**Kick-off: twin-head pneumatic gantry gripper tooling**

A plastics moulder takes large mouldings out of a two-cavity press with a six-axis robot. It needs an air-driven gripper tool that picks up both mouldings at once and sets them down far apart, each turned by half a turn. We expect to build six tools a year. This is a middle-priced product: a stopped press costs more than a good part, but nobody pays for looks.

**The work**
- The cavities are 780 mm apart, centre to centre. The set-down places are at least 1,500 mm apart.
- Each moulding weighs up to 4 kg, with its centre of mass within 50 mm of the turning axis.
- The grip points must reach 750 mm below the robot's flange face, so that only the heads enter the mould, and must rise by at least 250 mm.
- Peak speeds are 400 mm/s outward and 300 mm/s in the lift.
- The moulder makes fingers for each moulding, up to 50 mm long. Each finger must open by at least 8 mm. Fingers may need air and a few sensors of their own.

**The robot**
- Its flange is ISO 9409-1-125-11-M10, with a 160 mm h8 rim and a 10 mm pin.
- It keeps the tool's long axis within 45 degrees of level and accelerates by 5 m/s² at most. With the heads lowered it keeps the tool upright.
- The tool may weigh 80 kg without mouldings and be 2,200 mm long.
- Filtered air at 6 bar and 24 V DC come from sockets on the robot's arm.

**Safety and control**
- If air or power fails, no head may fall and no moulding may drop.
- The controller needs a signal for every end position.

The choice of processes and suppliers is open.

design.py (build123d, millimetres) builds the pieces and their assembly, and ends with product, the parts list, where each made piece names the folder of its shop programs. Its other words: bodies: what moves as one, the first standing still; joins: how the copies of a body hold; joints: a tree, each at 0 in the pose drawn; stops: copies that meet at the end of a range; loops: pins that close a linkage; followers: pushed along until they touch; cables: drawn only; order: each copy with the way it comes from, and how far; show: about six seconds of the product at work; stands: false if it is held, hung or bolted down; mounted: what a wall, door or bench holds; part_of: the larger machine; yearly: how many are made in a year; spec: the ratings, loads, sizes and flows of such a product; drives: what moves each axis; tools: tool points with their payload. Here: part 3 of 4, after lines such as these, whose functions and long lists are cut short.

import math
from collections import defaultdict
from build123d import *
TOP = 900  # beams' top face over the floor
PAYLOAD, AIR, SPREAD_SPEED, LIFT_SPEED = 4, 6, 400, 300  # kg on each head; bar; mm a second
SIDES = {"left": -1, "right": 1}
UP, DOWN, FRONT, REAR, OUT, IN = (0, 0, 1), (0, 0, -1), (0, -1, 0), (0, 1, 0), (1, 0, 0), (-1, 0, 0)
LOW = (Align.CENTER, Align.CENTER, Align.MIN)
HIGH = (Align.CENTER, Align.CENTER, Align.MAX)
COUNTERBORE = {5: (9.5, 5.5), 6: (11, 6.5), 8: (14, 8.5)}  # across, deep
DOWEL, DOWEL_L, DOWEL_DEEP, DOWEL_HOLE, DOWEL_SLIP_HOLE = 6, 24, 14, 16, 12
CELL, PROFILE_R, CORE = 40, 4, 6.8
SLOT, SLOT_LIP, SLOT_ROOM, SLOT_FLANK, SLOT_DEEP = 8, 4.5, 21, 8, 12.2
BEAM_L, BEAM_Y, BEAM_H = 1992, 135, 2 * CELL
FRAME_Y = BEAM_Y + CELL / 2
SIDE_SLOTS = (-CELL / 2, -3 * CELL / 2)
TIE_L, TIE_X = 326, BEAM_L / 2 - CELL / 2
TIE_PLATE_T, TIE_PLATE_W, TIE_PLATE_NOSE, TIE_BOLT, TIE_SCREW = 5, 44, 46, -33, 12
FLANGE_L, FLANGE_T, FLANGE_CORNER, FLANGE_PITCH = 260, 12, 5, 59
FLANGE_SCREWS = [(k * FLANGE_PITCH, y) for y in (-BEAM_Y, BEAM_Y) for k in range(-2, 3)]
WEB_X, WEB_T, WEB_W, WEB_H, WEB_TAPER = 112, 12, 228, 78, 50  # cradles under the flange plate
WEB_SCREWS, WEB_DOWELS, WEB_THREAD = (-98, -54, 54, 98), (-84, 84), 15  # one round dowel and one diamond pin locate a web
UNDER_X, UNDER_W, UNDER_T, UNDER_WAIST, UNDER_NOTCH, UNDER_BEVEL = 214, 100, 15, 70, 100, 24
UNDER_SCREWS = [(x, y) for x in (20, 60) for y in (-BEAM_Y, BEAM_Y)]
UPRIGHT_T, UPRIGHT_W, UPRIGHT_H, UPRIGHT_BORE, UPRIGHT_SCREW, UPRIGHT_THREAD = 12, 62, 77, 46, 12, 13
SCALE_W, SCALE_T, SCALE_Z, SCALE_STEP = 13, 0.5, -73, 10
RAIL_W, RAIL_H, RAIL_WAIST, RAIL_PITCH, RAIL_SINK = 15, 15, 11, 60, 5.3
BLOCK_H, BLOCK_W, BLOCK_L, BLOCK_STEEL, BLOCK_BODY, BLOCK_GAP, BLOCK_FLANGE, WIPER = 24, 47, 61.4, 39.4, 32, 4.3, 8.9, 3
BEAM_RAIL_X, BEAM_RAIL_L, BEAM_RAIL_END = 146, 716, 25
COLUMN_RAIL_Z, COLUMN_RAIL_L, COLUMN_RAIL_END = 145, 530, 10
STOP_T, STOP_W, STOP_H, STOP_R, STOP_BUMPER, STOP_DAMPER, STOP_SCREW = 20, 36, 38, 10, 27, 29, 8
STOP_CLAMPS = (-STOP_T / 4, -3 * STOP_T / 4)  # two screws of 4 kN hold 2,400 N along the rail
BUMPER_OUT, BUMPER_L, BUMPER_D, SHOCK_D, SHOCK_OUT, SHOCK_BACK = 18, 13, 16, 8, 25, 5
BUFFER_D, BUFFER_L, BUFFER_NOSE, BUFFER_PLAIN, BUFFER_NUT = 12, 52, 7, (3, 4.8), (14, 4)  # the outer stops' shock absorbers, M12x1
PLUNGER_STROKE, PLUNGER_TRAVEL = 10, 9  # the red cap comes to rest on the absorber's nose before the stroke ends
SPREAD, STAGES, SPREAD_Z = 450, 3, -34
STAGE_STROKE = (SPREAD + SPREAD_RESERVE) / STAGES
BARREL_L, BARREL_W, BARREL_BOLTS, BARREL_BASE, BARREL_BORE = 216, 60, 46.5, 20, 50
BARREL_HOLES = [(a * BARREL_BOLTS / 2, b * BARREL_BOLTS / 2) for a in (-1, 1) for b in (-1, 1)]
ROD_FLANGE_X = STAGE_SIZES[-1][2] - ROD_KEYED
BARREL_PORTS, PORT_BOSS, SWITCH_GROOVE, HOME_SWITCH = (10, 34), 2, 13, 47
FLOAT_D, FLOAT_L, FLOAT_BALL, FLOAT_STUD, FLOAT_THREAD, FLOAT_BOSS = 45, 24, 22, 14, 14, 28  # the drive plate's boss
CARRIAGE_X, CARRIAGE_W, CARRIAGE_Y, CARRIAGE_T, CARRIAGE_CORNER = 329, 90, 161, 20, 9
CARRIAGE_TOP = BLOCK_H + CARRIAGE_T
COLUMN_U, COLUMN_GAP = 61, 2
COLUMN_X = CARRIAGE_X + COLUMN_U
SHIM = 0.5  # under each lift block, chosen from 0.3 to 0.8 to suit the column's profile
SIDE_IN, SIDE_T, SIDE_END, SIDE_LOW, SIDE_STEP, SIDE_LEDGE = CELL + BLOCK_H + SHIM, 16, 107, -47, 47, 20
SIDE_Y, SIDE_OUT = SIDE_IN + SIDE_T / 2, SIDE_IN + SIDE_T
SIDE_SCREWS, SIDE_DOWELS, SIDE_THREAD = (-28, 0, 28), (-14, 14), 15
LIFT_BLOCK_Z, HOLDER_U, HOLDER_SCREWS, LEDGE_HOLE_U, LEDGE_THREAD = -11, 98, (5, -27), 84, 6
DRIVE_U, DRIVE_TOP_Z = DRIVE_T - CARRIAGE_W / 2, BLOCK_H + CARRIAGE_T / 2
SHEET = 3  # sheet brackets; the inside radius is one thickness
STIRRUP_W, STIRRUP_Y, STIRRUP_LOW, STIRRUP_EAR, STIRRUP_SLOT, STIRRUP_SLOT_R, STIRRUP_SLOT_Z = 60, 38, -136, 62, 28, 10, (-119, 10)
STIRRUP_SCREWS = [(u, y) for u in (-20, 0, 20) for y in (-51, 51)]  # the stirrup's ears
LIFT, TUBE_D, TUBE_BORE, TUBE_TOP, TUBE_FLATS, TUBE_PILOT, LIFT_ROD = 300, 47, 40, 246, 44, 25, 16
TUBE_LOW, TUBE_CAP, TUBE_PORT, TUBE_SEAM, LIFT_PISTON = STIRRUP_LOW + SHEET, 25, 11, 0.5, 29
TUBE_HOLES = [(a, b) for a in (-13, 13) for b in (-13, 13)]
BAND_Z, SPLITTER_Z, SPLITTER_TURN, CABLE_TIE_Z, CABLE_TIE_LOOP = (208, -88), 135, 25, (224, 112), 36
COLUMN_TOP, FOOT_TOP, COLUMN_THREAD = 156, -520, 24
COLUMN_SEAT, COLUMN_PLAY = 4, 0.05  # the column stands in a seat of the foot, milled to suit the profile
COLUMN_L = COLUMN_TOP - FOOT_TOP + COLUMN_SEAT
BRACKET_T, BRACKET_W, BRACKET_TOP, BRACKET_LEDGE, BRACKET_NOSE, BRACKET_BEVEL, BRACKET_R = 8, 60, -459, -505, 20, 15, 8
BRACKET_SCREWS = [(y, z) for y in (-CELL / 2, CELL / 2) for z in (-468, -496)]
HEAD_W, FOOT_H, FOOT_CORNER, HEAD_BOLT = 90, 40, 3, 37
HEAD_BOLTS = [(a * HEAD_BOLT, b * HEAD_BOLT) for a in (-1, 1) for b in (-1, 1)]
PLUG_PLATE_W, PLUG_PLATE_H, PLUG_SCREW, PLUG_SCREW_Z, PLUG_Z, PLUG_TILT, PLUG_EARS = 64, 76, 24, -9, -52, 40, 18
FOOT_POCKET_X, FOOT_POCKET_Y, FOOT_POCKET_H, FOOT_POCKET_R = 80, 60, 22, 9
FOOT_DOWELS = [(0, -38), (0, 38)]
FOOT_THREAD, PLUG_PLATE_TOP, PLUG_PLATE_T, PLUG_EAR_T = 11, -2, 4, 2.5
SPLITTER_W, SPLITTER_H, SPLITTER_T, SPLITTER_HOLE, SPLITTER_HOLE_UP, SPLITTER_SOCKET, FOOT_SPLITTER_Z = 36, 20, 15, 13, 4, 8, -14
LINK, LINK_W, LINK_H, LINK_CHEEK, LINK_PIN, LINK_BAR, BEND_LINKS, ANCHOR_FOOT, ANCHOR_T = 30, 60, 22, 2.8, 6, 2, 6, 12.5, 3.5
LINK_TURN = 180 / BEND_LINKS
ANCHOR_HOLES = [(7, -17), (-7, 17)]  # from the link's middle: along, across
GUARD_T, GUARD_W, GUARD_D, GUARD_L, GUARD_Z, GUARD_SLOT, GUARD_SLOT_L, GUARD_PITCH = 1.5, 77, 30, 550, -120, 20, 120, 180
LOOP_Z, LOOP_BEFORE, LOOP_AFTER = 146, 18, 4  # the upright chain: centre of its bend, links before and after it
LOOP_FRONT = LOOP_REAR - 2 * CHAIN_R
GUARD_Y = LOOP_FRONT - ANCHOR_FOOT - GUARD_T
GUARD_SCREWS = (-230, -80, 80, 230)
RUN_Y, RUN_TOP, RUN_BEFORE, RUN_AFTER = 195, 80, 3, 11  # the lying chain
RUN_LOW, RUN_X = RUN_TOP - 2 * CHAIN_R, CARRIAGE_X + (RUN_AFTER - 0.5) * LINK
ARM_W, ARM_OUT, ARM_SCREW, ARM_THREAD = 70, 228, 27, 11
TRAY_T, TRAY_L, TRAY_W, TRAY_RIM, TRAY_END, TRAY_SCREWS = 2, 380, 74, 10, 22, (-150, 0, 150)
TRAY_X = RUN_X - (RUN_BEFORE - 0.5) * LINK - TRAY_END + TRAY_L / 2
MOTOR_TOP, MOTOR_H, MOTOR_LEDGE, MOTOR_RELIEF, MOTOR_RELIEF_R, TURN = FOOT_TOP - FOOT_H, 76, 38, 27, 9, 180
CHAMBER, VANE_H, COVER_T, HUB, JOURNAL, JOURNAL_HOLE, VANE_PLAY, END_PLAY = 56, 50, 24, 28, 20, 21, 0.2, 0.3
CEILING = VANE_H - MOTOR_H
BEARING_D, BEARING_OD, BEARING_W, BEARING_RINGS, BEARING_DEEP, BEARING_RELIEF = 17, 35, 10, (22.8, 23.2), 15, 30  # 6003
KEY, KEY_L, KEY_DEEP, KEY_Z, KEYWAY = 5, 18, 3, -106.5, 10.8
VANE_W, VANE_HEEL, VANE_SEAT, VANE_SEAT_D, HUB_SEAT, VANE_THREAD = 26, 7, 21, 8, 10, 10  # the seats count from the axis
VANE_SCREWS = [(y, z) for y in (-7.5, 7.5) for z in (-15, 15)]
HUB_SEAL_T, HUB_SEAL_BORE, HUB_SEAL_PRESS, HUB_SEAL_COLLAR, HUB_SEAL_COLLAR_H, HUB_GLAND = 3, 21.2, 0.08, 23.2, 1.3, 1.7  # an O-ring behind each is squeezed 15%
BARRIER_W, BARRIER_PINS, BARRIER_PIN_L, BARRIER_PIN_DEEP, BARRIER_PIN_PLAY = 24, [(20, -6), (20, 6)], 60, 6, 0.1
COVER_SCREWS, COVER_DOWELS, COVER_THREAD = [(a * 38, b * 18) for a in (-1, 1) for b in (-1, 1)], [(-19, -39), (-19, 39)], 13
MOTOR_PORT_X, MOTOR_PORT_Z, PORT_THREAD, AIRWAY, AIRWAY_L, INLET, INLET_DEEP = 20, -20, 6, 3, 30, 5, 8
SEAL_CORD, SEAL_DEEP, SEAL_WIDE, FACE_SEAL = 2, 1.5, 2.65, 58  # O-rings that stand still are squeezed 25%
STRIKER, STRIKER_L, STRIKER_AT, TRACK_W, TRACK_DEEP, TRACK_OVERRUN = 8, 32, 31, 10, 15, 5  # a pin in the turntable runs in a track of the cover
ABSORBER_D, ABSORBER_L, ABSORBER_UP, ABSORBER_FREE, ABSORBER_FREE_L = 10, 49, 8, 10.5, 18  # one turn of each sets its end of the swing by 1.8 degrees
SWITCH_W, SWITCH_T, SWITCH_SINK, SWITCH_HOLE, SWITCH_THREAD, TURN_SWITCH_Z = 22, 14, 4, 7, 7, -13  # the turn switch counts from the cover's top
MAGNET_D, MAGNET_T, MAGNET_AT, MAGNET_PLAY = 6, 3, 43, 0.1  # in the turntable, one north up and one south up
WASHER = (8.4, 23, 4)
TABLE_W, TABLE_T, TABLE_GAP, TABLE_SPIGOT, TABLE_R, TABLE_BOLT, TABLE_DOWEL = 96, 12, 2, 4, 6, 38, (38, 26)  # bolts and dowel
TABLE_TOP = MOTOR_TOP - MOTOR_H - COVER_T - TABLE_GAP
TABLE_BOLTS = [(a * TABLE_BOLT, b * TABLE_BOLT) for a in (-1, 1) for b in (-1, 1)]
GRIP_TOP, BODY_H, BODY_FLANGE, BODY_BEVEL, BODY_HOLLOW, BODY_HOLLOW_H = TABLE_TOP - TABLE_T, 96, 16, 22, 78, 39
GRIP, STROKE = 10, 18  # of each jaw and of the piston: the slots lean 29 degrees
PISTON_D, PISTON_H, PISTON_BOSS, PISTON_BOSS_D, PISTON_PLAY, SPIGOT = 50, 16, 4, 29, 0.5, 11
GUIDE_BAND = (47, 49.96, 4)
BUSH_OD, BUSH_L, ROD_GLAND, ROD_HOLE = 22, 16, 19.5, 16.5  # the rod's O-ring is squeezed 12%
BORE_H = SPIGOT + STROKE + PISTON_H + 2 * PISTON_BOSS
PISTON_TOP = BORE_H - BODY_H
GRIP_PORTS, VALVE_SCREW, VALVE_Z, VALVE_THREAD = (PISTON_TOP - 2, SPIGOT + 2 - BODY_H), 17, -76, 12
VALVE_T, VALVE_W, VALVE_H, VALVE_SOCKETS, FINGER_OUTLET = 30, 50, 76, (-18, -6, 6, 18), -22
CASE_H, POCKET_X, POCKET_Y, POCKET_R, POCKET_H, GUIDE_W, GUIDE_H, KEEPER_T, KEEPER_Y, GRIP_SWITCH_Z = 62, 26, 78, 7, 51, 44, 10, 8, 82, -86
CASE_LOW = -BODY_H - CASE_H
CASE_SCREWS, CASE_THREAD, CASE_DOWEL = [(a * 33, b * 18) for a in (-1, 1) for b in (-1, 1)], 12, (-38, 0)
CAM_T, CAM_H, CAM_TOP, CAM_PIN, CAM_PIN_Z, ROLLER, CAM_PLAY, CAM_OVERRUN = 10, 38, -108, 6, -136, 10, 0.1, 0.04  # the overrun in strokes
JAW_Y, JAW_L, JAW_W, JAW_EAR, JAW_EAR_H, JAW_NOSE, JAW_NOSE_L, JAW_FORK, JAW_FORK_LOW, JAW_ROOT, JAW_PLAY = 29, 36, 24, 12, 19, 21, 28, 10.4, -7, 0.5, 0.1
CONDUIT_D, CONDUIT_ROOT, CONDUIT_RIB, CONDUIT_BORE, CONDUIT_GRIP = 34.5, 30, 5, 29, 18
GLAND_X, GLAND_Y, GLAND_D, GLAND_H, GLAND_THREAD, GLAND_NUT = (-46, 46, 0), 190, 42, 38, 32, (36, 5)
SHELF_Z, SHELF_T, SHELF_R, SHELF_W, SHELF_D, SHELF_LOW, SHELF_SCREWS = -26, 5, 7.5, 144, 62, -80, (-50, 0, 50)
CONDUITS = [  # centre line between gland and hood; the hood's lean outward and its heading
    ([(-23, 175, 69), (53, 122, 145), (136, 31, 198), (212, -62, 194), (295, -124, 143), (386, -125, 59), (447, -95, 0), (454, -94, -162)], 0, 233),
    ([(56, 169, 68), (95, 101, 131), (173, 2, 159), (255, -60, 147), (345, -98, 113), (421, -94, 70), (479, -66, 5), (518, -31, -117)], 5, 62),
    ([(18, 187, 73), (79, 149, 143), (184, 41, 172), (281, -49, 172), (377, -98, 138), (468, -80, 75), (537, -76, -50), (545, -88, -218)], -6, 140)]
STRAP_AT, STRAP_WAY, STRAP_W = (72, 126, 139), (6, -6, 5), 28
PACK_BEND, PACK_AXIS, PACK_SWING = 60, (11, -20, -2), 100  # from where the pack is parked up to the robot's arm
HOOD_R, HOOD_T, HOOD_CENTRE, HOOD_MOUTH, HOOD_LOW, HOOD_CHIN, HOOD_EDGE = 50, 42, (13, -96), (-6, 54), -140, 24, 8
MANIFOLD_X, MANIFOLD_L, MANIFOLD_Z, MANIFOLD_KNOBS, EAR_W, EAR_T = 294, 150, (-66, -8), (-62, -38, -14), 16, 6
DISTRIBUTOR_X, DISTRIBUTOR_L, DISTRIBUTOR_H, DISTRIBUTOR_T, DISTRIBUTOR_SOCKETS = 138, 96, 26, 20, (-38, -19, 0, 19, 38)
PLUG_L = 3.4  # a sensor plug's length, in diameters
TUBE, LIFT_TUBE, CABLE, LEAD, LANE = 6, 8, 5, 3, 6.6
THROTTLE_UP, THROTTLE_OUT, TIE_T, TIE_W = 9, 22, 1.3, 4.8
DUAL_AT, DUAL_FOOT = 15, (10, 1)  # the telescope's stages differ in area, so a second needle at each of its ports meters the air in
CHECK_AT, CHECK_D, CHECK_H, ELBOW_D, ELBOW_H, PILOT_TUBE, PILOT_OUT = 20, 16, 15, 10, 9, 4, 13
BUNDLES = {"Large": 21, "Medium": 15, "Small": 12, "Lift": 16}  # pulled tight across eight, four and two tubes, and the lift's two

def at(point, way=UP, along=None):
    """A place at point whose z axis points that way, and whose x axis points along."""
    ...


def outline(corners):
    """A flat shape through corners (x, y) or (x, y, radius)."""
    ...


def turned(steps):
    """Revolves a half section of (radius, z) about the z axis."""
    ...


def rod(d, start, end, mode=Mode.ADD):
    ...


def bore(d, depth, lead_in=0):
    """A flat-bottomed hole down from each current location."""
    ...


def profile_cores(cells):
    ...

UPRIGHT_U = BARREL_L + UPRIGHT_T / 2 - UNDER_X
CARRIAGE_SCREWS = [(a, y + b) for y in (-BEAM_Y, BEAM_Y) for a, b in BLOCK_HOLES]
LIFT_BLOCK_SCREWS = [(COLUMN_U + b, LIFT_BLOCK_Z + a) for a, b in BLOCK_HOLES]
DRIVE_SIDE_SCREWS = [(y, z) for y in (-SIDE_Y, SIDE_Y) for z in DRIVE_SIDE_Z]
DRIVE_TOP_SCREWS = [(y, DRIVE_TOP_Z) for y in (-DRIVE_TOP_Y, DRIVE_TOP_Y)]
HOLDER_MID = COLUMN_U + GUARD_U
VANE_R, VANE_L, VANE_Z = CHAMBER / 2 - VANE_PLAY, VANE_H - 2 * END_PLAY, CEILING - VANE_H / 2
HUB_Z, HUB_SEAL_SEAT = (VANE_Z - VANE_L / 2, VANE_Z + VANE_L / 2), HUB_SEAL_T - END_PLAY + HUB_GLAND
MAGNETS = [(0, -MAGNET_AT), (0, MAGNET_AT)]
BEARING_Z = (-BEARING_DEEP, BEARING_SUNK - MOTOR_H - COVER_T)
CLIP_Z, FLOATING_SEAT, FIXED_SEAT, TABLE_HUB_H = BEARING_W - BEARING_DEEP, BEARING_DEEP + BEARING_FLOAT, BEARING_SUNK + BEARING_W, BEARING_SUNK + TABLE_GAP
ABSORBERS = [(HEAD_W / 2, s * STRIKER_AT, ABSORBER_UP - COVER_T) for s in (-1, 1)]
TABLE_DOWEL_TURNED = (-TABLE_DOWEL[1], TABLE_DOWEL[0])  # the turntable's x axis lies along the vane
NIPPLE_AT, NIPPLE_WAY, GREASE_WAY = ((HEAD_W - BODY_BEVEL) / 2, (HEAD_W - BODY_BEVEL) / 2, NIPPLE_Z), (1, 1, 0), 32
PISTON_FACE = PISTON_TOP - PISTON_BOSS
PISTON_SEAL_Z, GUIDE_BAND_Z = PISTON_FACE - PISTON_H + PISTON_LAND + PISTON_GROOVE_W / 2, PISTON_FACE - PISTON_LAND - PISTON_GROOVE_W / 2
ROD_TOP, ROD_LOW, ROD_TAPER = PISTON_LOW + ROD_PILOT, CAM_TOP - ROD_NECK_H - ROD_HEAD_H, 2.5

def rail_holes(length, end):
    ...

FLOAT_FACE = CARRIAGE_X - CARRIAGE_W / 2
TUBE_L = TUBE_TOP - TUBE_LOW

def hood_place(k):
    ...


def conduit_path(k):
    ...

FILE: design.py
def make_strap():
    plane = Plane(STRAP_AT, z_dir=STRAP_WAY)
    centres = [min((plane.to_local_coords(path @ (i / 400)) for i in range(160)), key=lambda p: abs(p.Z)) for path in map(conduit_path, range(len(CONDUITS)))]
    with BuildPart() as strap:
        for grow, mode in ((3, Mode.ADD), (0, Mode.SUBTRACT)):
            with BuildSketch():
                add(outline([(c.X, c.Y) for c in centres]))
                offset(amount=CONDUIT_D / 2 + grow)
            extrude(amount=STRAP_W / 2, both=True, mode=mode)
    return strap.part


def conduit_socket():
    """The latching socket of a conduit fitting, its mouth at z = 0."""
    turned([(0, -GLAND_H), (GLAND_D / 2 + 1.5, -GLAND_H), (GLAND_D / 2 + 1.5, 4 - GLAND_H), (GLAND_D / 2, 4 - GLAND_H), (GLAND_D / 2, -3), (GLAND_D / 2 + 1, -3), (GLAND_D / 2 + 1, 0), (0, 0)])
    with Locations((0, 0, -16)):
        with PolarLocations(GLAND_D / 2, 4, 45):
            Box(3, 13, 7, mode=Mode.SUBTRACT)
    bore(CONDUIT_D + 0.2, CONDUIT_GRIP)
    rib = CONDUIT_RIB - CONDUIT_GRIP  # a barb latches behind the second rib
    turned([(CONDUIT_D / 2 - 0.7, rib + 0.85), (CONDUIT_D / 2 + 0.2, rib - 0.15), (CONDUIT_D / 2 + 0.2, rib + 3)])


def make_gland():
    with BuildPart() as gland:
        conduit_socket()
        rod(GLAND_THREAD, -GLAND_H - 12, -GLAND_H)
        Hole(12)
    return gland.part


def make_hood():
    with BuildPart() as hood:
        with BuildSketch(Plane.XZ):
            with Locations(HOOD_CENTRE):
                Circle(HOOD_R)
            with Locations((HOOD_CENTRE[0], HOOD_CENTRE[1] - HOOD_R / 2)):
                Rectangle(HOOD_R, HOOD_R, align=(Align.MIN, Align.CENTER))
        extrude(amount=HOOD_T / 2, both=True)
        fillet(hood.edges().filter_by(Axis.Y).group_by(Axis.Z)[0].sort_by(Axis.X)[-1], HOOD_CHIN)
        fillet([edge for face in hood.faces().filter_by(Axis.Y) for edge in face.edges()], HOOD_EDGE)
        split(bisect_by=Plane.XY.offset(HOOD_LOW))
        for s in (-1, 1):
            with Locations(at((HOOD_CENTRE[0], s * HOOD_T / 2, HOOD_CENTRE[1] + 4), (0, s, 0))):
                Cone(36, 33, 1.5, align=LOW)
                rod(30, 0, 2, Mode.SUBTRACT)
            with Locations((HOOD_MOUTH[1] - 14, s * HOOD_T / 2, HOOD_LOW + 9)):
                Box(14, 4, 8, mode=Mode.SUBTRACT)  # seat of the locking lever
        rod(HOOD_T - 3, -GLAND_H - 30, -GLAND_H)
        conduit_socket()
    return hood.part


def make_hood_insert():
    with BuildPart() as insert:
        with Locations((sum(HOOD_MOUTH) / 2, 0, HOOD_LOW)):
            Box(HOOD_MOUTH[1] - HOOD_MOUTH[0] - 8, HOOD_T - 10, 5, align=HIGH)
    return insert.part


# Layout: where each copy sits, what it moves with, and how it gets there

PLACES, BODIES = defaultdict(list), defaultdict(list, frame=[])
JOINS, JOINTS, LOOPS, STOPS, FOLLOWERS, DRIVES, TOOLS, FLOWS, CABLES, ORDER = [], [], [], [], [], [], [], [], [], []
BEAM_NUTS, CHAINS, TIES, HOSES = [], {}, defaultdict(list), ["hose A", "hose B", "hose C"]
END_STOP_X = CARRIAGE_X + CARRIAGE_W / 2 + SPREAD + BUMPER_OUT
RAISED, FLIP = Pos(0, 0, TOP), Rot(180, 0, 0)


def point(spot):
    return [round(v, 3) for v in (RAISED * spot).position]


def heading(spot, local=UP):
    return [round(v, 4) for v in (spot * Pos(local)).position - spot.position]


def place(piece, spots, body="frame"):
    """Sets copies of a piece on a body and gives their names."""
    names = [f"{piece}-{len(PLACES[piece]) + k + 1}" for k in range(len(spots))]
    PLACES[piece] += [RAISED * spot for spot in spots]
    BODIES[body] += names
    return names


def bring(steps, names, way, travel):
    steps.append({"put": names, "from": list(way), "travel": travel})
    return names


def fit(steps, piece, spots, travel, body="frame", way=None):
    """Places copies and brings them in, along their own z axis unless a way is given."""
    names, ways = place(piece, spots, body), defaultdict(list)
    for name, spot in zip(names, spots):
        ways[tuple(way or heading(spot))].append(name)
    for direction, lot in ways.items():
        bring(steps, lot, direction, travel)
    return names


def screw(steps, piece, seats, body="frame"):
    return fit(steps, piece, seats, int(piece.split("x")[-1]) + 4, body)


def bolt_on(steps, piece, faces, grip, nuts=BEAM_NUTS, body="frame"):
    """Screws through a grip into slot nuts; each face lies on the profile, its x axis along the slot."""
    nuts += place("Slot nut " + piece.split()[-1].split("x")[0], [face * Pos(0, 0, -SLOT_LIP) for face in faces], body)
    return screw(steps, piece, [face * Pos(0, 0, grip) for face in faces], body)


def aside(steps, name, first):
    """Begins a group that is built aside on its first copy, and gives its steps."""
    steps.append({"group": name, "steps": [{"put": first}]})
    return steps[-1]["steps"]


def join(names, others, how):
    JOINS.extend([name, others[k % len(others)], how] for k, name in enumerate(names))


def joint(name, kind, on, moves, spot, limits, **more):
    JOINTS.append({"name": name, "type": kind, "on": on, "moves": moves, "at": point(spot), "axis": heading(spot), "range": limits, **more})


def drive(name, by, rated, peak, speed):
    DRIVES.append({"joint": name, "by": by, "rated": rated, "peak": peak, "speed": speed})


def airway(mouth, chamber):
    FLOWS.append({"of": "air", "bar": AIR, "in": point(mouth), "out": point(chamber), "bore": AIRWAY - 1})


def fit_rails(steps, piece, spots, length, end, nuts, body):
    fit(steps, piece, spots, 20, body)
    bolt_on(steps, "Cap screw M4x20", [spot * Pos(x, 0, 0) for spot in spots for x in rail_holes(length, end)], RAIL_H - RAIL_SINK, nuts, body)


def fit_blocks(steps, spots, way, travel, body):
    for spot in spots:
        bring(steps, [place(piece, [spot], body)[0] for piece in ("Runner block", "Ball return", "Wiper")], way, travel)


def fit_stop(outer, spot, inward, body="frame", pieces=("Bumper", "Bumper stud"), plunger=None):
    """A stop whose buffer points along the spot's z axis; its clamp screws are on the inward side. A plunger slides in the last of the pieces."""
    block = spot if Vector(heading(spot, OUT)).dot(Vector(inward)) > 0 else spot * Pos(0, 0, -STOP_T) * Rot(0, 180, 0)
    back, damper = heading(spot, DOWN), "Shock absorber" in pieces
    nose = spot * Pos(0, STOP_DAMPER if damper else STOP_BUMPER, 0)
    buffer = [place(piece, [nose], plunger or body)[0] for piece in pieces[:-1]] + place(pieces[-1], [nose], body)
    steps = aside(outer, f"stop with {buffer[0]}", buffer)
    if damper:
        fit(steps, "Damper stop", [block], 35, body, back)
        fit(steps, "Lock nut M8", [nose * at((0, 0, -STOP_T), DOWN, OUT)], 10, body)
    elif plunger:
        fit(steps, "Lock nut M12x1", [nose], BUFFER_L, body, back)
        fit(steps, "Outer stop", [block], BUFFER_L, body, back)
        joint(plunger, "slide", body, plunger, nose * FLIP, [0, PLUNGER_TRAVEL])
        STOPS.extend({"joint": plunger, "at": end, "between": [piece, buffer[-1]]} for end, piece in zip((PLUNGER_TRAVEL, 0), buffer))
    else:
        fit(steps, "Lock nut M6", [nose], 35, body, back)
        fit(steps, "Bumper stop", [block], 35, body, back)
    bring(outer, [f"@stop with {buffer[0]}"], heading(spot, REAR), 20)
    for clamp, z in zip(("Set screw M5x12", "Set screw M5x12" if body == "frame" else "Cap screw M5x16"), STOP_CLAMPS):
        screw(outer, clamp, [block * at((RAIL_WAIST / 2 + int(clamp.split("x")[-1]), STOP_SCREW, z), OUT)], body)
    return buffer[0]


def fit_throttle(steps, kind, port, body):
    bring(steps, place(f"{kind} throttle stem", [port], body) + place(f"{kind} throttle body", [port], body), heading(port), 10)
    return port * at((THROTTLE_OUT, 0, THROTTLE_UP), OUT)


def fit_dual_throttle(steps, port):
    second = port * Pos(DUAL_AT, 0, 0)
    spots = {"Dual throttle stem": port, "Dual throttle body": port, "Dual throttle needle": second}
    bring(steps, [place(piece, [spot])[0] for piece, spot in spots.items()], heading(port), 10)
    return second * at((THROTTLE_OUT, 0, THROTTLE_UP), OUT)


def fit_check(steps, port, body):
    """The speed controller with its pilot check toward the front; gives the ends of the main and the pilot tube."""
    beside = at(port.position, heading(port), FRONT)
    elbow = at((beside * Pos(CHECK_AT, 0, CHECK_H)).position, heading(port), UP)
    spots = {"Check throttle stem": port, "Check throttle body": port, "Check valve body": beside}
    bring(steps, [place(piece, [spot], body)[0] for piece, spot in spots.items()], heading(port), 10)
    fit(steps, "Pilot elbow", [elbow], 10, body)
    return [port * at((THROTTLE_OUT, 0, THROTTLE_UP), OUT), elbow * at((PILOT_OUT, 0, ELBOW_H / 2), OUT)]


def fit_splitter(steps, spot, body, trunk="Plug M12"):
    """The plugs of a splitter: the trunk first, then the two branches."""
    sockets = [spot * at((0, SPLITTER_H / 2, SPLITTER_T / 2), REAR), *[spot * at((x, -SPLITTER_H / 2, SPLITTER_T / 2), FRONT) for x in (-SPLITTER_SOCKET, SPLITTER_SOCKET)]]
    names = fit(steps, trunk, sockets[:1], 10, body) + fit(steps, "Plug M8", sockets[1:], 10, body)
    return names, [socket * Pos(0, 0, PLUG_L * d) for socket, d in zip(sockets, (12, 8, 8))]


def fit_switch(steps, spot, body):
    fit(steps, "Twin switch", [spot], 10, body)
    screw(steps, "Cap screw M3x16", [spot * Pos(0, y, SWITCH_T - SWITCH_SINK) for y in (-SWITCH_HOLE, SWITCH_HOLE)], body)


def fit_bearing(steps, spot, way, side, rotor):
    outer, inner = place("Bearing outer ring", [spot], f"{side} column"), place("Bearing inner ring", [spot], f"{side} head")
    bring(steps, outer + inner, way, 30)
    join(inner, rotor, "press")
    return outer


def fit_hub_seal(steps, wall, seat, travel, body):
    """A hub seal on its O-ring; the wall's z axis points out of the chamber."""
    fit(steps, "O-ring 24x2", [wall * Pos(0, 0, HUB_SEAL_SEAT - HUB_GLAND / 2)], travel, body, heading(wall, DOWN))
    join(fit(steps, "Hub seal", [wall * Pos(0, 0, -END_PLAY)], travel, body, heading(wall, DOWN)), seat, "press")


def fit_dowels(steps, spots, seat, body, deep=DOWEL_DEEP):
    """Dowels pressed into the faces whose z axes point outward."""
    join(fit(steps, "Dowel 6x24", [spot * Pos(0, 0, -deep) for spot in spots], 20, body), seat, "press")


def link_headings(count, before):
    """Each link's angle when the bend begins so many links from the chain's start."""
    def swept(t):
        return min(max(t, 0), BEND_LINKS) ** 2 / 2 + BEND_LINKS * max(t - BEND_LINKS, 0)
    return [LINK_TURN * (swept(k + 1 - before) - swept(k - before)) for k in range(count)]


def fit_chain(steps, name, start, before, after, ends, grips):
    """A drag chain from start, x along it and z into its bend; ends are the bodies of its anchors."""
    angles, spots, pin = link_headings(before + BEND_LINKS + after, before), [], start
    for angle in angles:
        spots.append(pin * Rot(0, -angle, 0))
        pin = spots[-1] * Pos(LINK, 0, 0) * Rot(0, angle, 0)
    bodies = [ends[0], *[f"{name} link {k}" for k in range(1, len(spots) - 1)], ends[1]]
    for anchor, body, grip in zip((spots[0], spots[-1] * FLIP), ends, grips):
        fit(steps, "Chain anchor", [anchor], 20, body)
        holes = [anchor * Pos(LINK / 2 + a, b, -ANCHOR_FOOT) for a, b in ANCHOR_HOLES]
        screw(steps, "Countersunk screw M4x12", [hole * Pos(0, 0, ANCHOR_T) for hole in holes], body)
        fit(steps, "Nylon nut M4", [hole * Pos(0, 0, -grip) * FLIP for hole in holes], 10, body)
    links = [place("Chain link", [spot], body)[0] for spot, body in zip(spots[1:-1], bodies[1:-1])]
    steps.extend({"put": links[k::2], "in_place": "threaded"} for k in (0, 1))  # the links snap together, and the chain is laid in whole
    for k in range(1, len(spots) - 1):
        joint(f"{name} {k}", "hinge", bodies[k - 1], bodies[k], spots[k] * at((0, 0, 0), FRONT), [-LINK_TURN if k > 1 else -1, LINK_TURN], limp=True)
    LOOPS.append({"between": bodies[-2:], "at": point(spots[-1]), "axis": heading(spots[-1], FRONT)})
    CHAINS[name] = (len(spots), before)
    return list(zip(bodies, spots))


def lay_frame():
    ORDER.append({"put": place("Flange plate", [Pos()])})
    beams = fit(ORDER, "Beam", [at((-BEAM_L / 2, y, -BEAM_H / 2), OUT, REAR) for y in (-BEAM_Y, BEAM_Y)], 20, way=DOWN)
    bring(ORDER, BEAM_NUTS, OUT, BEAM_L)
    bolt_on(ORDER, "Countersunk screw M8x22", [Pos(x, y, 0) for x, y in FLANGE_SCREWS], FLANGE_T)
    ends = [at((s * BEAM_L / 2, y, -BEAM_H / 2), (s, 0, 0), REAR) for s in (-1, 1) for y in (-BEAM_Y, BEAM_Y)]
    join(fit(ORDER, "Cap 40x80", ends, 15), beams, "press")
    for way in (IN, OUT):
        join(fit(ORDER, "Scale", [at((0, -FRAME_Y, SCALE_Z), FRONT, way)], 5), beams[:1], "glue")


def lay_spread(side, hand):
    """The telescopic cylinder on its upright, the web that cradles it, and the rails."""
    under, axis = hand * Pos(UNDER_X, 0, -BEAM_H), hand * at((0, 0, SPREAD_Z), OUT, REAR)
    steps = aside(ORDER, f"{side} spread drive", place("Under plate", [under]))
    fit(steps, "Upright", [axis * Pos(0, 0, BARREL_L)], 10, way=UP)
    screw(steps, "Cap screw M6x20", [under * at((UPRIGHT_U, y, COUNTERBORE[6][1] - UNDER_T), DOWN) for y in (-UPRIGHT_SCREW, UPRIGHT_SCREW)])
    cylinder, bodies = place("Spread barrel", [axis]), ["frame", *[f"{side} stage {k + 1}" for k in range(STAGES)]]
    for k, piece in enumerate(("Spread outer stage", "Spread inner stage", "Spread rod")):
        cylinder += place(piece, [axis], bodies[k + 1])
        joint(bodies[k + 1], "slide", bodies[k], bodies[k + 1], axis * Pos(0, 0, BARREL_L), [0, STAGE_STROKE])
    bring(steps, cylinder, heading(axis, DOWN), 30)
    screw(steps, "Black cap screw M8x25", [axis * Pos(x, y, BARREL_L + UPRIGHT_T) for x, y in BARREL_HOLES])
    fit(steps, "Rod flange", [axis * Pos(0, 0, ROD_FLANGE_X)], 15, bodies[-1])
    ball = axis * Pos(0, 0, FLOAT_FACE - FLOAT_L / 2)
    bring(steps, place("Floating joint stud", [ball], bodies[-1]) + place("Floating joint case", [ball], f"{side} carriage"), heading(axis), 30)
    ports = [fit_dual_throttle(steps, Pos(SIDES[side] * x, 0, 0) * at((0, 0, SPREAD_Z - BARREL_W / 2 - PORT_BOSS), DOWN, REAR)) for x in BARREL_PORTS]
    home = axis * Rot(0, 0, -90 * SIDES[side]) * at((SWITCH_GROOVE - 2, BARREL_W / 2 - 5.5, HOME_SWITCH), REAR, OUT)
    join(fit(steps, "Groove switch", [home], 8), cylinder[:1], "clamp")
    bring(ORDER, [f"@{side} spread drive"], DOWN, 100)
    bolt_on(ORDER, "Cap screw M8x18", [under * at((x, y, 0), DOWN, OUT) for x, y in UNDER_SCREWS], UNDER_T - COUNTERBORE[8][1])

    web = place("Web", [hand * at((WEB_X, 0, 0), OUT, REAR)])
    steps, (dowel, diamond) = aside(ORDER, f"{side} web", web), [hand * Pos(WEB_X, y, 0) for y in WEB_DOWELS]
    fit_dowels(steps, [dowel], web, "frame")
    join(fit(steps, "Diamond pin", [diamond * Pos(0, 0, -DOWEL_DEEP)], 20), web, "press")  # its lands stand across the web
    bring(ORDER, [f"@{side} web"], DOWN, 100)
    screw(ORDER, "Countersunk screw M6x25", [hand * Pos(WEB_X, y, FLANGE_T) for y in WEB_SCREWS])

    fit_rails(ORDER, "Beam rail", [hand * Pos(BEAM_RAIL_X, y, 0) for y in (-BEAM_Y, BEAM_Y)], BEAM_RAIL_L, BEAM_RAIL_END, BEAM_NUTS, "frame")
    fit_blocks(ORDER, [hand * Pos(CARRIAGE_X, y, 0) for y in (-BEAM_Y, BEAM_Y)], heading(axis), BEAM_RAIL_L - 140, f"{side} carriage")
    bumpers = {}
    for y in (-BEAM_Y, BEAM_Y):
        inward = heading(hand, (0, -y, 0))
        fit_stop(ORDER, hand * at((BEAM_RAIL_X + STOP_T, y, 0), OUT, REAR), inward)
        kind, plunger = ("Switch", f"{side} rear plunger") if y * SIDES[side] > 0 else ("Spread", f"{side} front plunger")  # the rear one signals full spread
        buffer = [f"{kind} {part}" for part in ("bumper", "plunger", "absorber")]
        bumpers[plunger] = fit_stop(ORDER, hand * at((END_STOP_X, y, 0), IN, FRONT), inward, pieces=buffer, plunger=plunger)
    joint(f"{side} spread", "slide", "frame", f"{side} carriage", hand * at((CARRIAGE_X, 0, RAIL_H / 2), OUT), [0, SPREAD])
    LOOPS.append({"between": [bodies[-1], f"{side} carriage"], "type": "ball", "at": point(ball), "axis": heading(axis)})
    drive(f"{side} spread", [cylinder[0], cylinder[-1]], 245, 1180, SPREAD_SPEED)  # 6 bar pulling on the last stage, and pushing on the first
    return bumpers, ports, home


def lay_end_tie(side, hand):
    tie, nuts = place("End tie", [hand * at((TIE_X, -TIE_L / 2, TIE_PLATE_T + CELL / 2), REAR, OUT)]), []
    steps, plates = aside(ORDER, f"{side} end tie", tie), [hand * Pos(TIE_X, y, 0) for y in (-BEAM_Y, BEAM_Y)]
    bring(steps, nuts, REAR, TIE_L)
    fit(steps, "Tie plate", plates, 10, way=DOWN)
    bolt_on(steps, "Countersunk screw M5x16", [plate * at((0, s * TIE_SCREW, TIE_PLATE_T), DOWN, (0, s, 0)) for plate in plates for s in (-1, 1)], TIE_PLATE_T, nuts)
    join(fit(steps, "Cap 40x40", [hand * at((TIE_X, s * TIE_L / 2, TIE_PLATE_T + CELL / 2), (0, s, 0), OUT) for s in (-1, 1)], 15), tie, "press")
    bring(ORDER, [f"@{side} end tie"], UP, 20)
    bolt_on(ORDER, "Cap screw M8x16", [plate * Pos(TIE_BOLT, 0, 0) for plate in plates], TIE_PLATE_T)


def lay_motor(outer, side, top):
    """The vane motor, built into its open housing and bolted under the foot, and the turntable on its shaft."""
    column, head = f"{side} column", f"{side} head"
    floor, shaft = top * Pos(0, 0, -MOTOR_H), top * Rot(0, 0, -90)  # the head turns clockwise, which slackens its tube loop
    housing = place("Motor housing", [top], column)
    steps = aside(outer, f"{side} motor", housing)
    fit_dowels(steps, [*[top * Pos(x, y, 0) for x, y in FOOT_DOWELS], *[floor * at((x, y, 0), DOWN) for x, y in COVER_DOWELS]], housing, column)
    join(fit(steps, "Barrier pin", [top * at((x, y, CEILING + BARRIER_PIN_DEEP), DOWN) for x, y in BARRIER_PINS], BARRIER_PIN_L, column), housing, "press")
    fit_hub_seal(steps, top * Pos(0, 0, CEILING), housing, BARRIER_PIN_L + 5, column)
    barrier = place("Barrier", [top * Pos(0, 0, VANE_Z)], column)
    fit(aside(steps, f"{side} barrier", barrier), "Barrier seal", [top * at((0, 0, VANE_Z), FRONT, OUT)], 25, column)
    bring(steps, [f"@{side} barrier"], DOWN, BARRIER_PIN_L)
    rotor = place("Rotor", [shaft], head)
    inner = aside(steps, f"{side} rotor", rotor)
    vane = place("Vane", [shaft * Pos(0, 0, VANE_Z)], head)
    fit(aside(inner, f"{side} vane", vane), "Vane seal", [shaft * at((0, 0, VANE_Z), FRONT, OUT)], 25, head)
    bring(inner, [f"@{side} vane"], heading(shaft, OUT), 15)
    screw(inner, "Cap screw M4x20", [shaft * at((VANE_SEAT, y, VANE_Z + z), OUT) for y, z in VANE_SCREWS], head)
    bring(steps, [f"@{side} rotor"], DOWN, 90)  # it has 0.5 of room each way to ease the seals in, until the bearings centre it
    cover = place("Motor cover", [floor], column)
    inner = aside(steps, f"{side} cover", cover)
    fit_hub_seal(inner, floor * FLIP, cover, 10, column)
    fit(inner, "O-ring 58x2", [floor * Pos(0, 0, SEAL_CORD / 2 - SEAL_DEEP)], 10, column)
    bring(steps, [f"@{side} cover"], DOWN, 50)
    screw(steps, "Cap screw M5x30", [floor * at((x, y, COUNTERBORE[5][1] - COVER_T), DOWN) for x, y in COVER_SCREWS], column)
    join(fit_bearing(steps, top * Pos(0, 0, BEARING_Z[1]), DOWN, side, rotor), cover, "press")
    join(fit(steps, "Bore circlip", [top * at((0, 0, BEARING_Z[1]), DOWN)], 25, column), cover, "snap")
    fit_bearing(steps, top * Pos(0, 0, BEARING_Z[0]), UP, side, rotor)
    join(fit(steps, "Circlip", [top * Pos(0, 0, CLIP_Z)], 10, head), rotor, "snap")
    key = shaft * at((BEARING_D / 2 - KEY_DEEP, 0, KEY_Z), OUT, UP)
    steps.append({"put": place("Key", [key], head), "path": [heading(key, (0, 0, KEY_DEEP + 0.5)), [0, 0, -25]]})
    absorbers = fit(steps, "Turn absorber", [floor * at((STRIKER / 2, y, z), OUT) for _, y, z in ABSORBERS], ABSORBER_L, column)
    fit(steps, "Lock nut M10x1", [floor * at(spot, OUT, REAR) for spot in ABSORBERS], 12, column)
    bring(outer, [f"@{side} motor"], DOWN, 20)
    screw(outer, "Cap screw M6x80", [top * Pos(x, y, FOOT_H - COUNTERBORE[6][1]) for x, y in HEAD_BOLTS], column)
    for x, y in HEAD_BOLTS:
        outer.append({"put": place("Nylon nut M6", [top * at((x, y, -MOTOR_LEDGE), DOWN)], column), "path": [[0, 0, -12], heading(top, (x, y, 0))]})
    table = shaft * Pos(0, 0, TABLE_TOP - MOTOR_TOP)
    turntable = place("Turntable", [table], head)
    steps = aside(outer, f"{side} turntable", turntable)
    join(fit(steps, "Magnet", [table * Pos(x, y, -MAGNET_T) for x, y in MAGNETS], 6, head), turntable, "glue")
    striker = fit(steps, "Striker", [table * Pos(STRIKER_AT, 0, -TABLE_T - TABLE_SPIGOT)], 25, head)
    join(striker, turntable, "press")
    fit_dowels(steps, [table * at((*TABLE_DOWEL_TURNED, -TABLE_T), DOWN)], turntable, head, TABLE_T)
    bring(outer, [f"@{side} turntable"], DOWN, 30)
    hub = table * at((0, 0, -TABLE_T - TABLE_SPIGOT), DOWN)
    fit(outer, "Heavy washer", [hub], 10, head)
    screw(outer, "Cap screw M8x20", [hub * Pos(0, 0, WASHER[2])], head)
    fit_switch(outer, floor * at((HEAD_W / 2, 0, TURN_SWITCH_Z), OUT, UP), column)
    joint(f"{side} turn", "hinge", column, head, top * at((0, 0, VANE_Z), DOWN), [0, TURN])
    STOPS.extend({"joint": f"{side} turn", "at": end, "between": [*striker, absorber]} for end, absorber in zip((0, TURN), absorbers))
    drive(f"{side} turn", housing + rotor, 6.8, 8.8, 180)  # 6 bar on a vane 50 x 14 at radius 21, with and without the greased seals' drag
    airway(top * Pos(MOTOR_PORT_X, HEAD_W / 2 - PORT_THREAD, MOTOR_PORT_Z), top * Pos(-MOTOR_PORT_X, 0, VANE_Z))
    return [fit_throttle(outer, "Motor", top * at((MOTOR_PORT_X, s * HEAD_W / 2, MOTOR_PORT_Z), (0, s, 0), way), column) for s, way in ((-1, DOWN), (1, OUT))]

def lay_gripper(outer, side, top):
    head, plunger, seam = f"{side} head", f"{side} piston", top * Pos(0, 0, -BODY_H)
    case = place("Jaw case", [seam], head)
    steps = aside(outer, f"{side} gripper", case)
    fit(steps, "O-ring 16x2", [seam * Pos(0, 0, SPIGOT - BUSH_L - SEAL_WIDE / 2)], 25, head)
    join(fit(steps, "Rod bush", [seam * Pos(0, 0, SPIGOT - BUSH_L)], 20, head), case, "press")
    fit(steps, "O-ring 58x2", [seam * Pos(0, 0, SEAL_CORD / 2 - SEAL_DEEP)], 20, head)
    fit_dowels(steps, [seam * Pos(*CASE_DOWEL, 0)], case, head)
    inner = aside(steps, f"{side} jaws", place("Cam", [top * at((0, 0, CAM_TOP), OUT, REAR)], plunger))
    fit(inner, "Piston rod", [top], 20, plunger, heading(top, OUT))
    for k, s in enumerate((-1, 1), 1):
        body, pin = f"{side} jaw {k}", top * at((0, s * JAW_Y, CAM_PIN_Z), OUT)
        fit(inner, "Cam roller", [pin * Pos(0, 0, -CAM_T / 2)], 15, body)
        jaw = fit(inner, "Jaw", [top * at((0, s * JAW_Y, CASE_LOW), UP, (s, 0, 0))], 25, body, DOWN)
        join(fit(inner, "Cam pin", [pin * Pos(0, 0, -DOWEL_L / 2)], 28, body), jaw, "press")
        joint(body, "slide", head, body, top * at((0, s * JAW_Y, CASE_LOW + GUIDE_H / 2), (0, -s, 0)), [0, GRIP])
        LOOPS.append({"between": [plunger, body], "type": "slot", "at": point(pin), "axis": heading(pin), "along": heading(top, (0, -s * GRIP / STROKE, 1))})
    bring(steps, [f"@{side} jaws"], DOWN, 105)
    fit(steps, "Keeper", [top * Pos(0, 0, CASE_LOW)], 25, head, DOWN)
    piston = place("Piston", [top], plunger)
    inner = aside(steps, f"{side} piston", piston)
    join(fit(inner, "Ring magnet", [top * at((0, 0, PISTON_FACE - PISTON_H), DOWN)], 10, plunger), piston, "glue")
    fit(inner, "O-ring 7x2", [top * Pos(0, 0, ROD_TOP + SEAL_DEEP / 2)], 15, plunger, DOWN)
    fit(inner, "O-ring 44x3", [top * Pos(0, 0, PISTON_SEAL_Z)], 20, plunger, DOWN)
    inner.append({"put": place("Guide band", [top * Pos(0, 0, GUIDE_BAND_Z - GUIDE_BAND[2] / 2)], plunger), "in_place": "wound"})
    bring(steps, [f"@{side} piston"], UP, 15)
    screw(steps, "Cap screw M6x25", [top * Pos(0, 0, PISTON_TOP - COUNTERBORE[6][1])], plunger)
    body = fit(steps, "Gripper body", [top], BORE_H + 5, head)
    screw(steps, "Black cap screw M5x80", [top * at((x, y, CASE_LOW - KEEPER_T), DOWN) for x, y in CASE_SCREWS], head)
    bring(outer, [f"@{side} gripper"], DOWN, 20)
    screw(outer, "Black cap screw M6x25", [top * at((x, y, -BODY_FLANGE), DOWN) for x, y in TABLE_BOLTS], head)
    fit(outer, "Grease nipple", [seam * at(NIPPLE_AT, NIPPLE_WAY)], 10, head)
    valve = top * at((HEAD_W / 2, 0, VALVE_Z), OUT, UP)
    fit(outer, "Holding valve", [valve], 10, head)
    screw(outer, "Cap screw M4x40", [valve * Pos(0, y, VALVE_T) for y in (-VALVE_SCREW, VALVE_SCREW)], head)
    fit_switch(outer, top * at((-HEAD_W / 2, 0, GRIP_SWITCH_Z), IN, UP), head)
    joint(f"{side} grip", "slide", head, plunger, top * at((0, 0, PISTON_SEAL_Z), DOWN), [0, STROKE])
    STOPS.extend({"joint": f"{side} grip", "at": end, "between": piston + other} for end, other in ((0, body), (STROKE, case)))
    drive(f"{side} grip", body + piston, 1050, 1180, 60)  # 6 bar under and over a piston of 50
    airway(top * Pos(HEAD_W / 2 - AIRWAY, 0, GRIP_PORTS[1]), top * Pos(AIRWAY - PISTON_D / 2, 0, GRIP_PORTS[1] + AIRWAY))
    TOOLS.append({"on": jaw[0], "at": point(top * Pos(0, 0, CASE_LOW - JAW_NOSE)), "payload_kg": PAYLOAD})
    return [valve * at((-VALVE_H / 2 - 5, y, VALVE_T / 2), IN) for y in VALVE_SOCKETS]


def lay_column(outer, side, hand):
    """The column with its rails, foot and head; gives its slot nuts and the ends of its tubes and leads."""
    body, col, nuts = f"{side} column", hand * Pos(COLUMN_X, 0, 0), []
    foot = col * Pos(0, 0, FOOT_TOP)
    column = place("Column", [foot * Pos(0, 0, -COLUMN_SEAT)], body)
    steps = aside(outer, body, column)
    bring(steps, nuts, UP, COLUMN_L)
    fit_rails(steps, "Column rail", [col * at((0, s * CELL, COLUMN_RAIL_Z), (0, s, 0), DOWN) for s in (-1, 1)], COLUMN_RAIL_L, COLUMN_RAIL_END, nuts, body)
    fit_blocks(steps, [col * at((0, s * CELL, LIFT_BLOCK_Z), (0, s, 0), DOWN) for s in (-1, 1)], UP, 200, f"{side} carriage")
    join(fit(steps, "Cap 40x80", [col * Pos(0, 0, COLUMN_TOP)], 15, body), column, "press")
    fit(steps, "Foot", [foot], 10, body, DOWN)
    screw(steps, "Cap screw M8x35", [foot * at((x, y, FOOT_POCKET_H - FOOT_H), DOWN) for x, y in profile_cores(2)], body)
    ports = lay_motor(steps, side, col * Pos(0, 0, MOTOR_TOP)) + lay_gripper(steps, side, col * Pos(0, 0, GRIP_TOP))
    fit(steps, "Rod bracket", [col * Pos(-CELL / 2, 0, BRACKET_LEDGE)], 10, body, heading(hand, IN))
    faces = [col * at((-CELL / 2, y, z), IN, UP if z > BRACKET_LEDGE + CELL / 2 else DOWN) for y, z in BRACKET_SCREWS]
    bolt_on(steps, "Black cap screw M6x18", faces, BRACKET_T, nuts, body)
    fit(steps, "Rod coupling", [col * Pos(-COLUMN_U, 0, BRACKET_LEDGE)], 12, body)
    fit(steps, "Lock nut M10", [col * at((-COLUMN_U, 0, BRACKET_LEDGE - BRACKET_T), DOWN, REAR)], 10, body)
    plate = foot * at((-HEAD_W / 2, 0, PLUG_PLATE_TOP), IN, FRONT)
    fit(steps, "Plug plate", [plate], 10, body)
    screw(steps, "Black cap screw M5x12", [plate * Pos(x, PLUG_SCREW_Z, PLUG_PLATE_T) for x in (-PLUG_SCREW, PLUG_SCREW)], body)
    plug = plate * Pos(0, PLUG_Z, PLUG_PLATE_T) * Rot(0, 0, PLUG_TILT)
    fit(steps, "Finger plug", [plug], 10, body)
    screw(steps, "Cap screw M3x6", [plug * Pos(x, 0, PLUG_EAR_T) for x in (-PLUG_EARS, PLUG_EARS)], body)
    splitter = foot * at((HEAD_W / 2, 0, FOOT_SPLITTER_Z), OUT, REAR)
    fit(steps, "Foot splitter", [splitter], 10, body)
    screw(steps, "Cap screw M3x20", [splitter * Pos(x, SPLITTER_HOLE_UP, SPLITTER_T) for x in (-SPLITTER_HOLE, SPLITTER_HOLE)], body)
    leads = fit_splitter(steps, splitter, body, "Plug M12 8-pole")[1]
    buffers = [[fit_stop(steps, col * at((0, s * CELL, z), way, (s * way[2], 0, 0)), heading(hand, IN), body, pieces) for s in (-1, 1)]
               for z, way, pieces in ((SIDE_LEDGE + SHOCK_OUT, DOWN, ["Shock absorber"]), (SIDE_LOW - LIFT - BUMPER_OUT, UP, ["Bumper", "Bumper stud"]))]
    bring(outer, [f"@{body}"], heading(hand, OUT), 150)
    return nuts, buffers[1][0], ports, [*leads, plug * at((0, 50, 14), REAR)]


def lay_carriage(side, hand, bumpers):
    s, body, column, car = SIDES[side], f"{side} carriage", f"{side} column", hand * Pos(CARRIAGE_X, 0, 0)
    middle = Pos(s * CARRIAGE_X, 0, 0)
    plate = place("Carriage plate", [car * Pos(0, 0, BLOCK_H)], body)
    steps = aside(ORDER, body, plate)
    fit(steps, "Stirrup", [car], 10, body, DOWN)
    screw(steps, "Cap screw M5x12", [car * at((u, y, BLOCK_H - SHEET), DOWN) for u, y in STIRRUP_SCREWS], body)
    cheeks = []
    for piece, y in (("Side plate A", -SIDE_Y), ("Side plate B", SIDE_Y)):
        cheeks += place(piece, [car * at((0, y, 0), FRONT, OUT)], body)
        fit_dowels(aside(steps, f"{side} {piece}", cheeks[-1:]), [car * Pos(u, y, BLOCK_H) for u in SIDE_DOWELS], cheeks[-1:], body)
        bring(steps, [f"@{side} {piece}"], DOWN, 20)
    screw(steps, "Cap screw M8x25", [car * Pos(u, y, CARRIAGE_TOP - COUNTERBORE[8][1]) for u in SIDE_SCREWS for y in (-SIDE_Y, SIDE_Y)], body)
    fit(steps, "Drive plate", [car * at((-CARRIAGE_W / 2, 0, 0), OUT, REAR)], 15, body, heading(hand, IN))
    for piece, holes in (("Cap screw M5x16", DRIVE_SIDE_SCREWS), ("Black cap screw M6x16", DRIVE_TOP_SCREWS), ("Black cap screw M8x16", [(0, DRIVE_TOP_Z)])):
        screw(steps, piece, [car * at((-CARRIAGE_W / 2, y, z), IN) for y, z in holes], body)

    nuts, buffer, head_ports, head_leads = lay_column(steps, side, hand)
    fit(steps, "Block shim", [car * at((COLUMN_U, k * (SIDE_IN - SHIM), LIFT_BLOCK_Z), (0, k, 0), UP) for k in (-1, 1)], 75, body, heading(hand, OUT))
    screw(steps, "Cap screw M5x16", [car * at((u, k * (SIDE_OUT - COUNTERBORE[5][1]), z), (0, k, 0)) for k in (-1, 1) for u, z in LIFT_BLOCK_SCREWS], body)
    base = car * Pos(0, 0, TUBE_LOW)
    cylinder = bring(steps, place("Lift tube", [base], body) + place("Lift rod", [base], column), UP, 560)
    screw(steps, "Cap screw M6x12", [car * at((x, y, STIRRUP_LOW), DOWN) for x, y in TUBE_HOLES], body)
    join(fit(steps, "Band switch", [middle * Pos(0, 0, z) for z in BAND_Z], TUBE_L, body), cylinder[:1], "clamp")

    guard = middle * at((s * HOLDER_MID, GUARD_Y, GUARD_Z), REAR, UP)
    fit(steps, "Chain guard", [guard], 20, column, (s, 0, 0))
    bolt_on(steps, "Button screw M6x12", [at((s * (COLUMN_X + CELL / 2), -CELL / 2, GUARD_Z + z), (s, 0, 0), UP) for z in GUARD_SCREWS], GUARD_T, nuts, column)
    fit(steps, "Chain holder", [car * at((0, s * (SIDE_OUT + SHEET / 2), 0), FRONT, OUT)], 10, body, REAR)
    screw(steps, "Cap screw M6x16", [middle * at((s * HOLDER_U, SIDE_OUT + SHEET, z), REAR) for z in HOLDER_SCREWS], body)
    start = middle * at((s * HOLDER_MID, LOOP_FRONT, LOOP_Z - LOOP_BEFORE * LINK), REAR, UP)
    chain = fit_chain(steps, f"{side} loop", start, LOOP_BEFORE, LOOP_AFTER, (column, body), (GUARD_T, SHEET))
    ports = [fit_throttle(steps, "Cylinder", base * at((-TUBE_FLATS / 2, 0, TUBE_L - TUBE_PORT), IN, DOWN), body), *fit_check(steps, base * at((-TUBE_FLATS / 2, 0, TUBE_PORT), IN, UP), body)]

    ORDER.append({"put": [f"@{body}"], "path": [[s * 20, 0, 0], [0, 0, TOP]]})
    screw(ORDER, "Cap screw M5x20", [car * Pos(u, y, CARRIAGE_TOP - COUNTERBORE[5][1]) for u, y in CARRIAGE_SCREWS], body)
    fit(ORDER, "Chain arm", [middle], 10, body, REAR)
    screw(ORDER, "Cap screw M5x12", [middle * at((u, CARRIAGE_Y + SHEET, DRIVE_TOP_Z), REAR) for u in (-ARM_SCREW, ARM_SCREW)], body)
    turned_out = middle * Rot(0, 0, s * SPLITTER_TURN)
    splitter = turned_out * at((0, -TUBE_D / 2, SPLITTER_Z), FRONT, OUT)
    fit(ORDER, "Lift splitter", [splitter], 10, body)
    plugs, leads = fit_splitter(ORDER, splitter, body)
    ties = place("Cylinder tie", [middle * Pos(0, 0, CABLE_TIE_Z[0]) * Rot(0, 0, -s * SPLITTER_TURN)], body) + place("Splitter tie", [turned_out * Pos(0, 0, CABLE_TIE_Z[1])], body)
    ORDER.append({"put": ties, "in_place": "tied"})
    join(ties, cylinder[:1], "tie")
    join(plugs[1:], ties[1:], "tie")

    joint(f"{side} lift", "slide", body, column, car * Pos(COLUMN_U, 0, LIFT_BLOCK_Z), [0, LIFT])
    for plunger, bumper in bumpers.items():
        FOLLOWERS.append({"joint": plunger, "between": [bumper, *plate], "toward": -1})
        STOPS.append({"joint": f"{side} spread", "at": SPREAD, "between": [*plate, bumper]})
    STOPS.extend({"joint": f"{side} lift", "at": end, "between": pair} for end, pair in ((0, cylinder), (LIFT, [cheeks[0], buffer])))
    drive(f"{side} lift", cylinder, 630, 750, LIFT_SPEED)  # 6 bar under and over a piston of 40
    return chain, ports, leads, head_ports, head_leads


def lay_feed(side):
    """Behind the rear beam: tray and lying chain, valve terminal and signal distributor."""
    s = SIDES[side]
    tray = Pos(s * TRAY_X, FRAME_Y, 0)
    fit(ORDER, "Chain tray", [tray], 10, way=REAR)
    bolt_on(ORDER, "Button screw M6x12", [tray * at((x, 0, SIDE_SLOTS[0]), REAR, OUT) for x in TRAY_SCREWS], TRAY_T)
    start = at((s * (RUN_X - RUN_BEFORE * LINK), RUN_Y, RUN_LOW), UP, (s, 0, 0))
    chain = fit_chain(ORDER, f"{side} run", start, RUN_BEFORE, RUN_AFTER, ("frame", f"{side} carriage"), (TRAY_T, SHEET))
    for piece, x, length, slot in (("Valve terminal", MANIFOLD_X, MANIFOLD_L, SIDE_SLOTS[1]), ("Distributor", DISTRIBUTOR_X, DISTRIBUTOR_L, SIDE_SLOTS[0])):
        back = at((s * x, FRAME_Y, 0), REAR, IN)
        fit(ORDER, piece, [back], 10)
        bolt_on(ORDER, "Cap screw M6x16", [back * Pos(k * (length + EAR_W) / 2, slot, 0) for k in (-1, 1)], EAR_T)
    sockets = [back * Pos(-s * x, slot, DISTRIBUTOR_T) for x in DISTRIBUTOR_SOCKETS]
    fit(ORDER, "Plug M12", sockets[:3], 10)
    fit(ORDER, "Plug M12 8-pole", sockets[3:], 10)
    return chain, [socket * Pos(0, 0, PLUG_L * 12) for socket in sockets]


def lay_hose_pack():
    """Parked, the pack hangs over the right carriage. Before work it is bent up at its glands by hand, and its hoods are plugged into the robot's arm."""
    conduits = [place(f"Conduit {hose[-1]}", [Pos()], hose)[0] for hose in HOSES]
    for k, conduit in enumerate(conduits):
        ORDER.append({"put": [conduit], "in_place": "threaded"})
        gland = fit(ORDER, "Conduit gland", [Pos(GLAND_X[k], GLAND_Y, SHELF_Z + GLAND_H)], 25, way=DOWN)
        hood = [place(piece, [hood_place(k)], HOSES[k])[0] for piece in ("Hood", "Hood insert")]
        bring(ORDER, hood, heading(hood_place(k), DOWN), 25)
        join([*gland, hood[0]], [conduit], "snap")
    fit(ORDER, "Gland shelf", [Pos(0, FRAME_Y, 0)], 60, way=DOWN)
    bolt_on(ORDER, "Cap screw M8x16", [at((x, FRAME_Y, SIDE_SLOTS[1]), REAR, OUT) for x in SHELF_SCREWS], SHELF_T)
    fit(ORDER, "Gland nut", [at((x, GLAND_Y, SHELF_Z - SHELF_T), DOWN, OUT) for x in GLAND_X], 15)
    strap = place("Strap", [at(STRAP_AT, STRAP_WAY)], HOSES[-1])
    ORDER.append({"put": strap, "in_place": "tied"})
    join(conduits[-1:], strap, "tie")
    raised = {}
    for k in (1, 2, 0):
        joint(HOSES[k], "hinge", "frame", HOSES[k], at((0, GLAND_Y, PACK_BEND), PACK_AXIS), [0, PACK_SWING], flexes=conduits[k], holds_by="hand", after=raised)
        raised = raised | {HOSES[k]: PACK_SWING}
    next(each for each in JOINTS if each["name"] == "right spread")["after"] = raised


# Tubes and cables. A station is (body, point, direction); the left side's are the mirror image of the right's.

BLUE, CRIMSON, GREY, MILKY, SHEATH = "#2a8fe0 plastic", "#c8244a plastic", "#8c9094 plastic", "#dfe3dc plastic", "black rubber"
HEAD_LINES = [(TUBE, BLUE), (TUBE, BLUE), (TUBE, CRIMSON), (TUBE, CRIMSON), (CABLE, SHEATH), (CABLE, GREY), (TUBE, BLUE), (TUBE, BLUE)]
CARRIAGE_LINES = [(LIFT_TUBE, "#f2c81e plastic"), (LIFT_TUBE, "#1f9a64 plastic"), (CABLE, GREY)]
FLAT = [(k * LANE, 1 if i == 5 else -4.5) for i, k in enumerate((-3, -2, -1, 0, 1, 1, 2, 3))]  # side by side in a chain
UPPER, TRIPLE = [(-14, 3.5), (-5, 3.5), (16, 3)], [(-4.2, 0), (4.2, 0), (0, 6)]
ROUND = [(r * math.cos(k * math.tau / 7), r * math.sin(k * math.tau / 7)) for r, k in ((7.6, 3.5), (7.6, 2.5), (7.6, 4.5), (0, 0), (7.6, 5.5), (7.6, 1.5), (7.6, 6.5), (7.6, 0.5))]
FOUR = [*[(a * LANE / 2, b * LANE / 2) for a in (-1, 1) for b in (-1, 1)], (0, 0)]  # with a lead in the middle
PAIR = [(0, LANE / 2), (0, -LANE / 2)]
WINDOW_RING, WINDOW_STEP = 28.5, 13.3  # past the lift cylinder the lines lie on an arc


def mirrored(s, v):
    return Vector(s * v[0], v[1], v[2])


def aimed(stations):
    """Stations without a direction point from the one before to the one after."""
    points = [Vector(station[1]) for station in stations]
    return [(body, points[k], (Vector(way[0]) if way else (points[k + 1] - points[k]).normalized() + (points[k] - points[k - 1]).normalized()).normalized())
            for k, (body, _, *way) in enumerate(stations)]


def cable(s, d, finish, *stations):
    """A tube or lead; it runs straight through the width of each tie on its way."""
    through = []
    for body, spot, way in aimed(stations):
        tied = any((spot - centre).length < radius for centre, radius in TIES[s])
        through += [[body, point(Pos(mirrored(s, tuple(spot + way * run)))), [round(v, 3) for v in mirrored(s, tuple(way))]]
                    for run in ((-TIE_W / 2, TIE_W / 2) if tied else (0,))]
    CABLES.append({"d": d, "finish": finish, "through": through})


def port(s, body, spot, local=UP):
    """The station at a fitting or link: leaving it along UP, entering along DOWN."""
    return body, mirrored(s, tuple(spot.position)), mirrored(s, heading(spot, local))


def spread_out(stations, pattern, across):
    """The stations of each line of a bundle whose middle follows the stations given."""
    lines, across = [[] for _ in pattern], Vector(across)
    for body, centre, way in aimed(stations):
        across = (across - way * across.dot(way)).normalized()
        for line, (a, b) in zip(lines, pattern):
            line.append((body, centre + across * a + way.cross(across) * b, way))
    return lines


def tie_up(s, size, stations):
    ties = [place(f"{size} bundle tie", [at(mirrored(s, tuple(centre)), mirrored(s, tuple(way)), mirrored(s, tuple(way.cross(Vector(UP)))))], body)[0] for body, centre, way in stations]
    ORDER.append({"put": ties, "in_place": "tied"})
    TIES[s] += [(centre, BUNDLES[size] / 2) for _, centre, _ in stations]
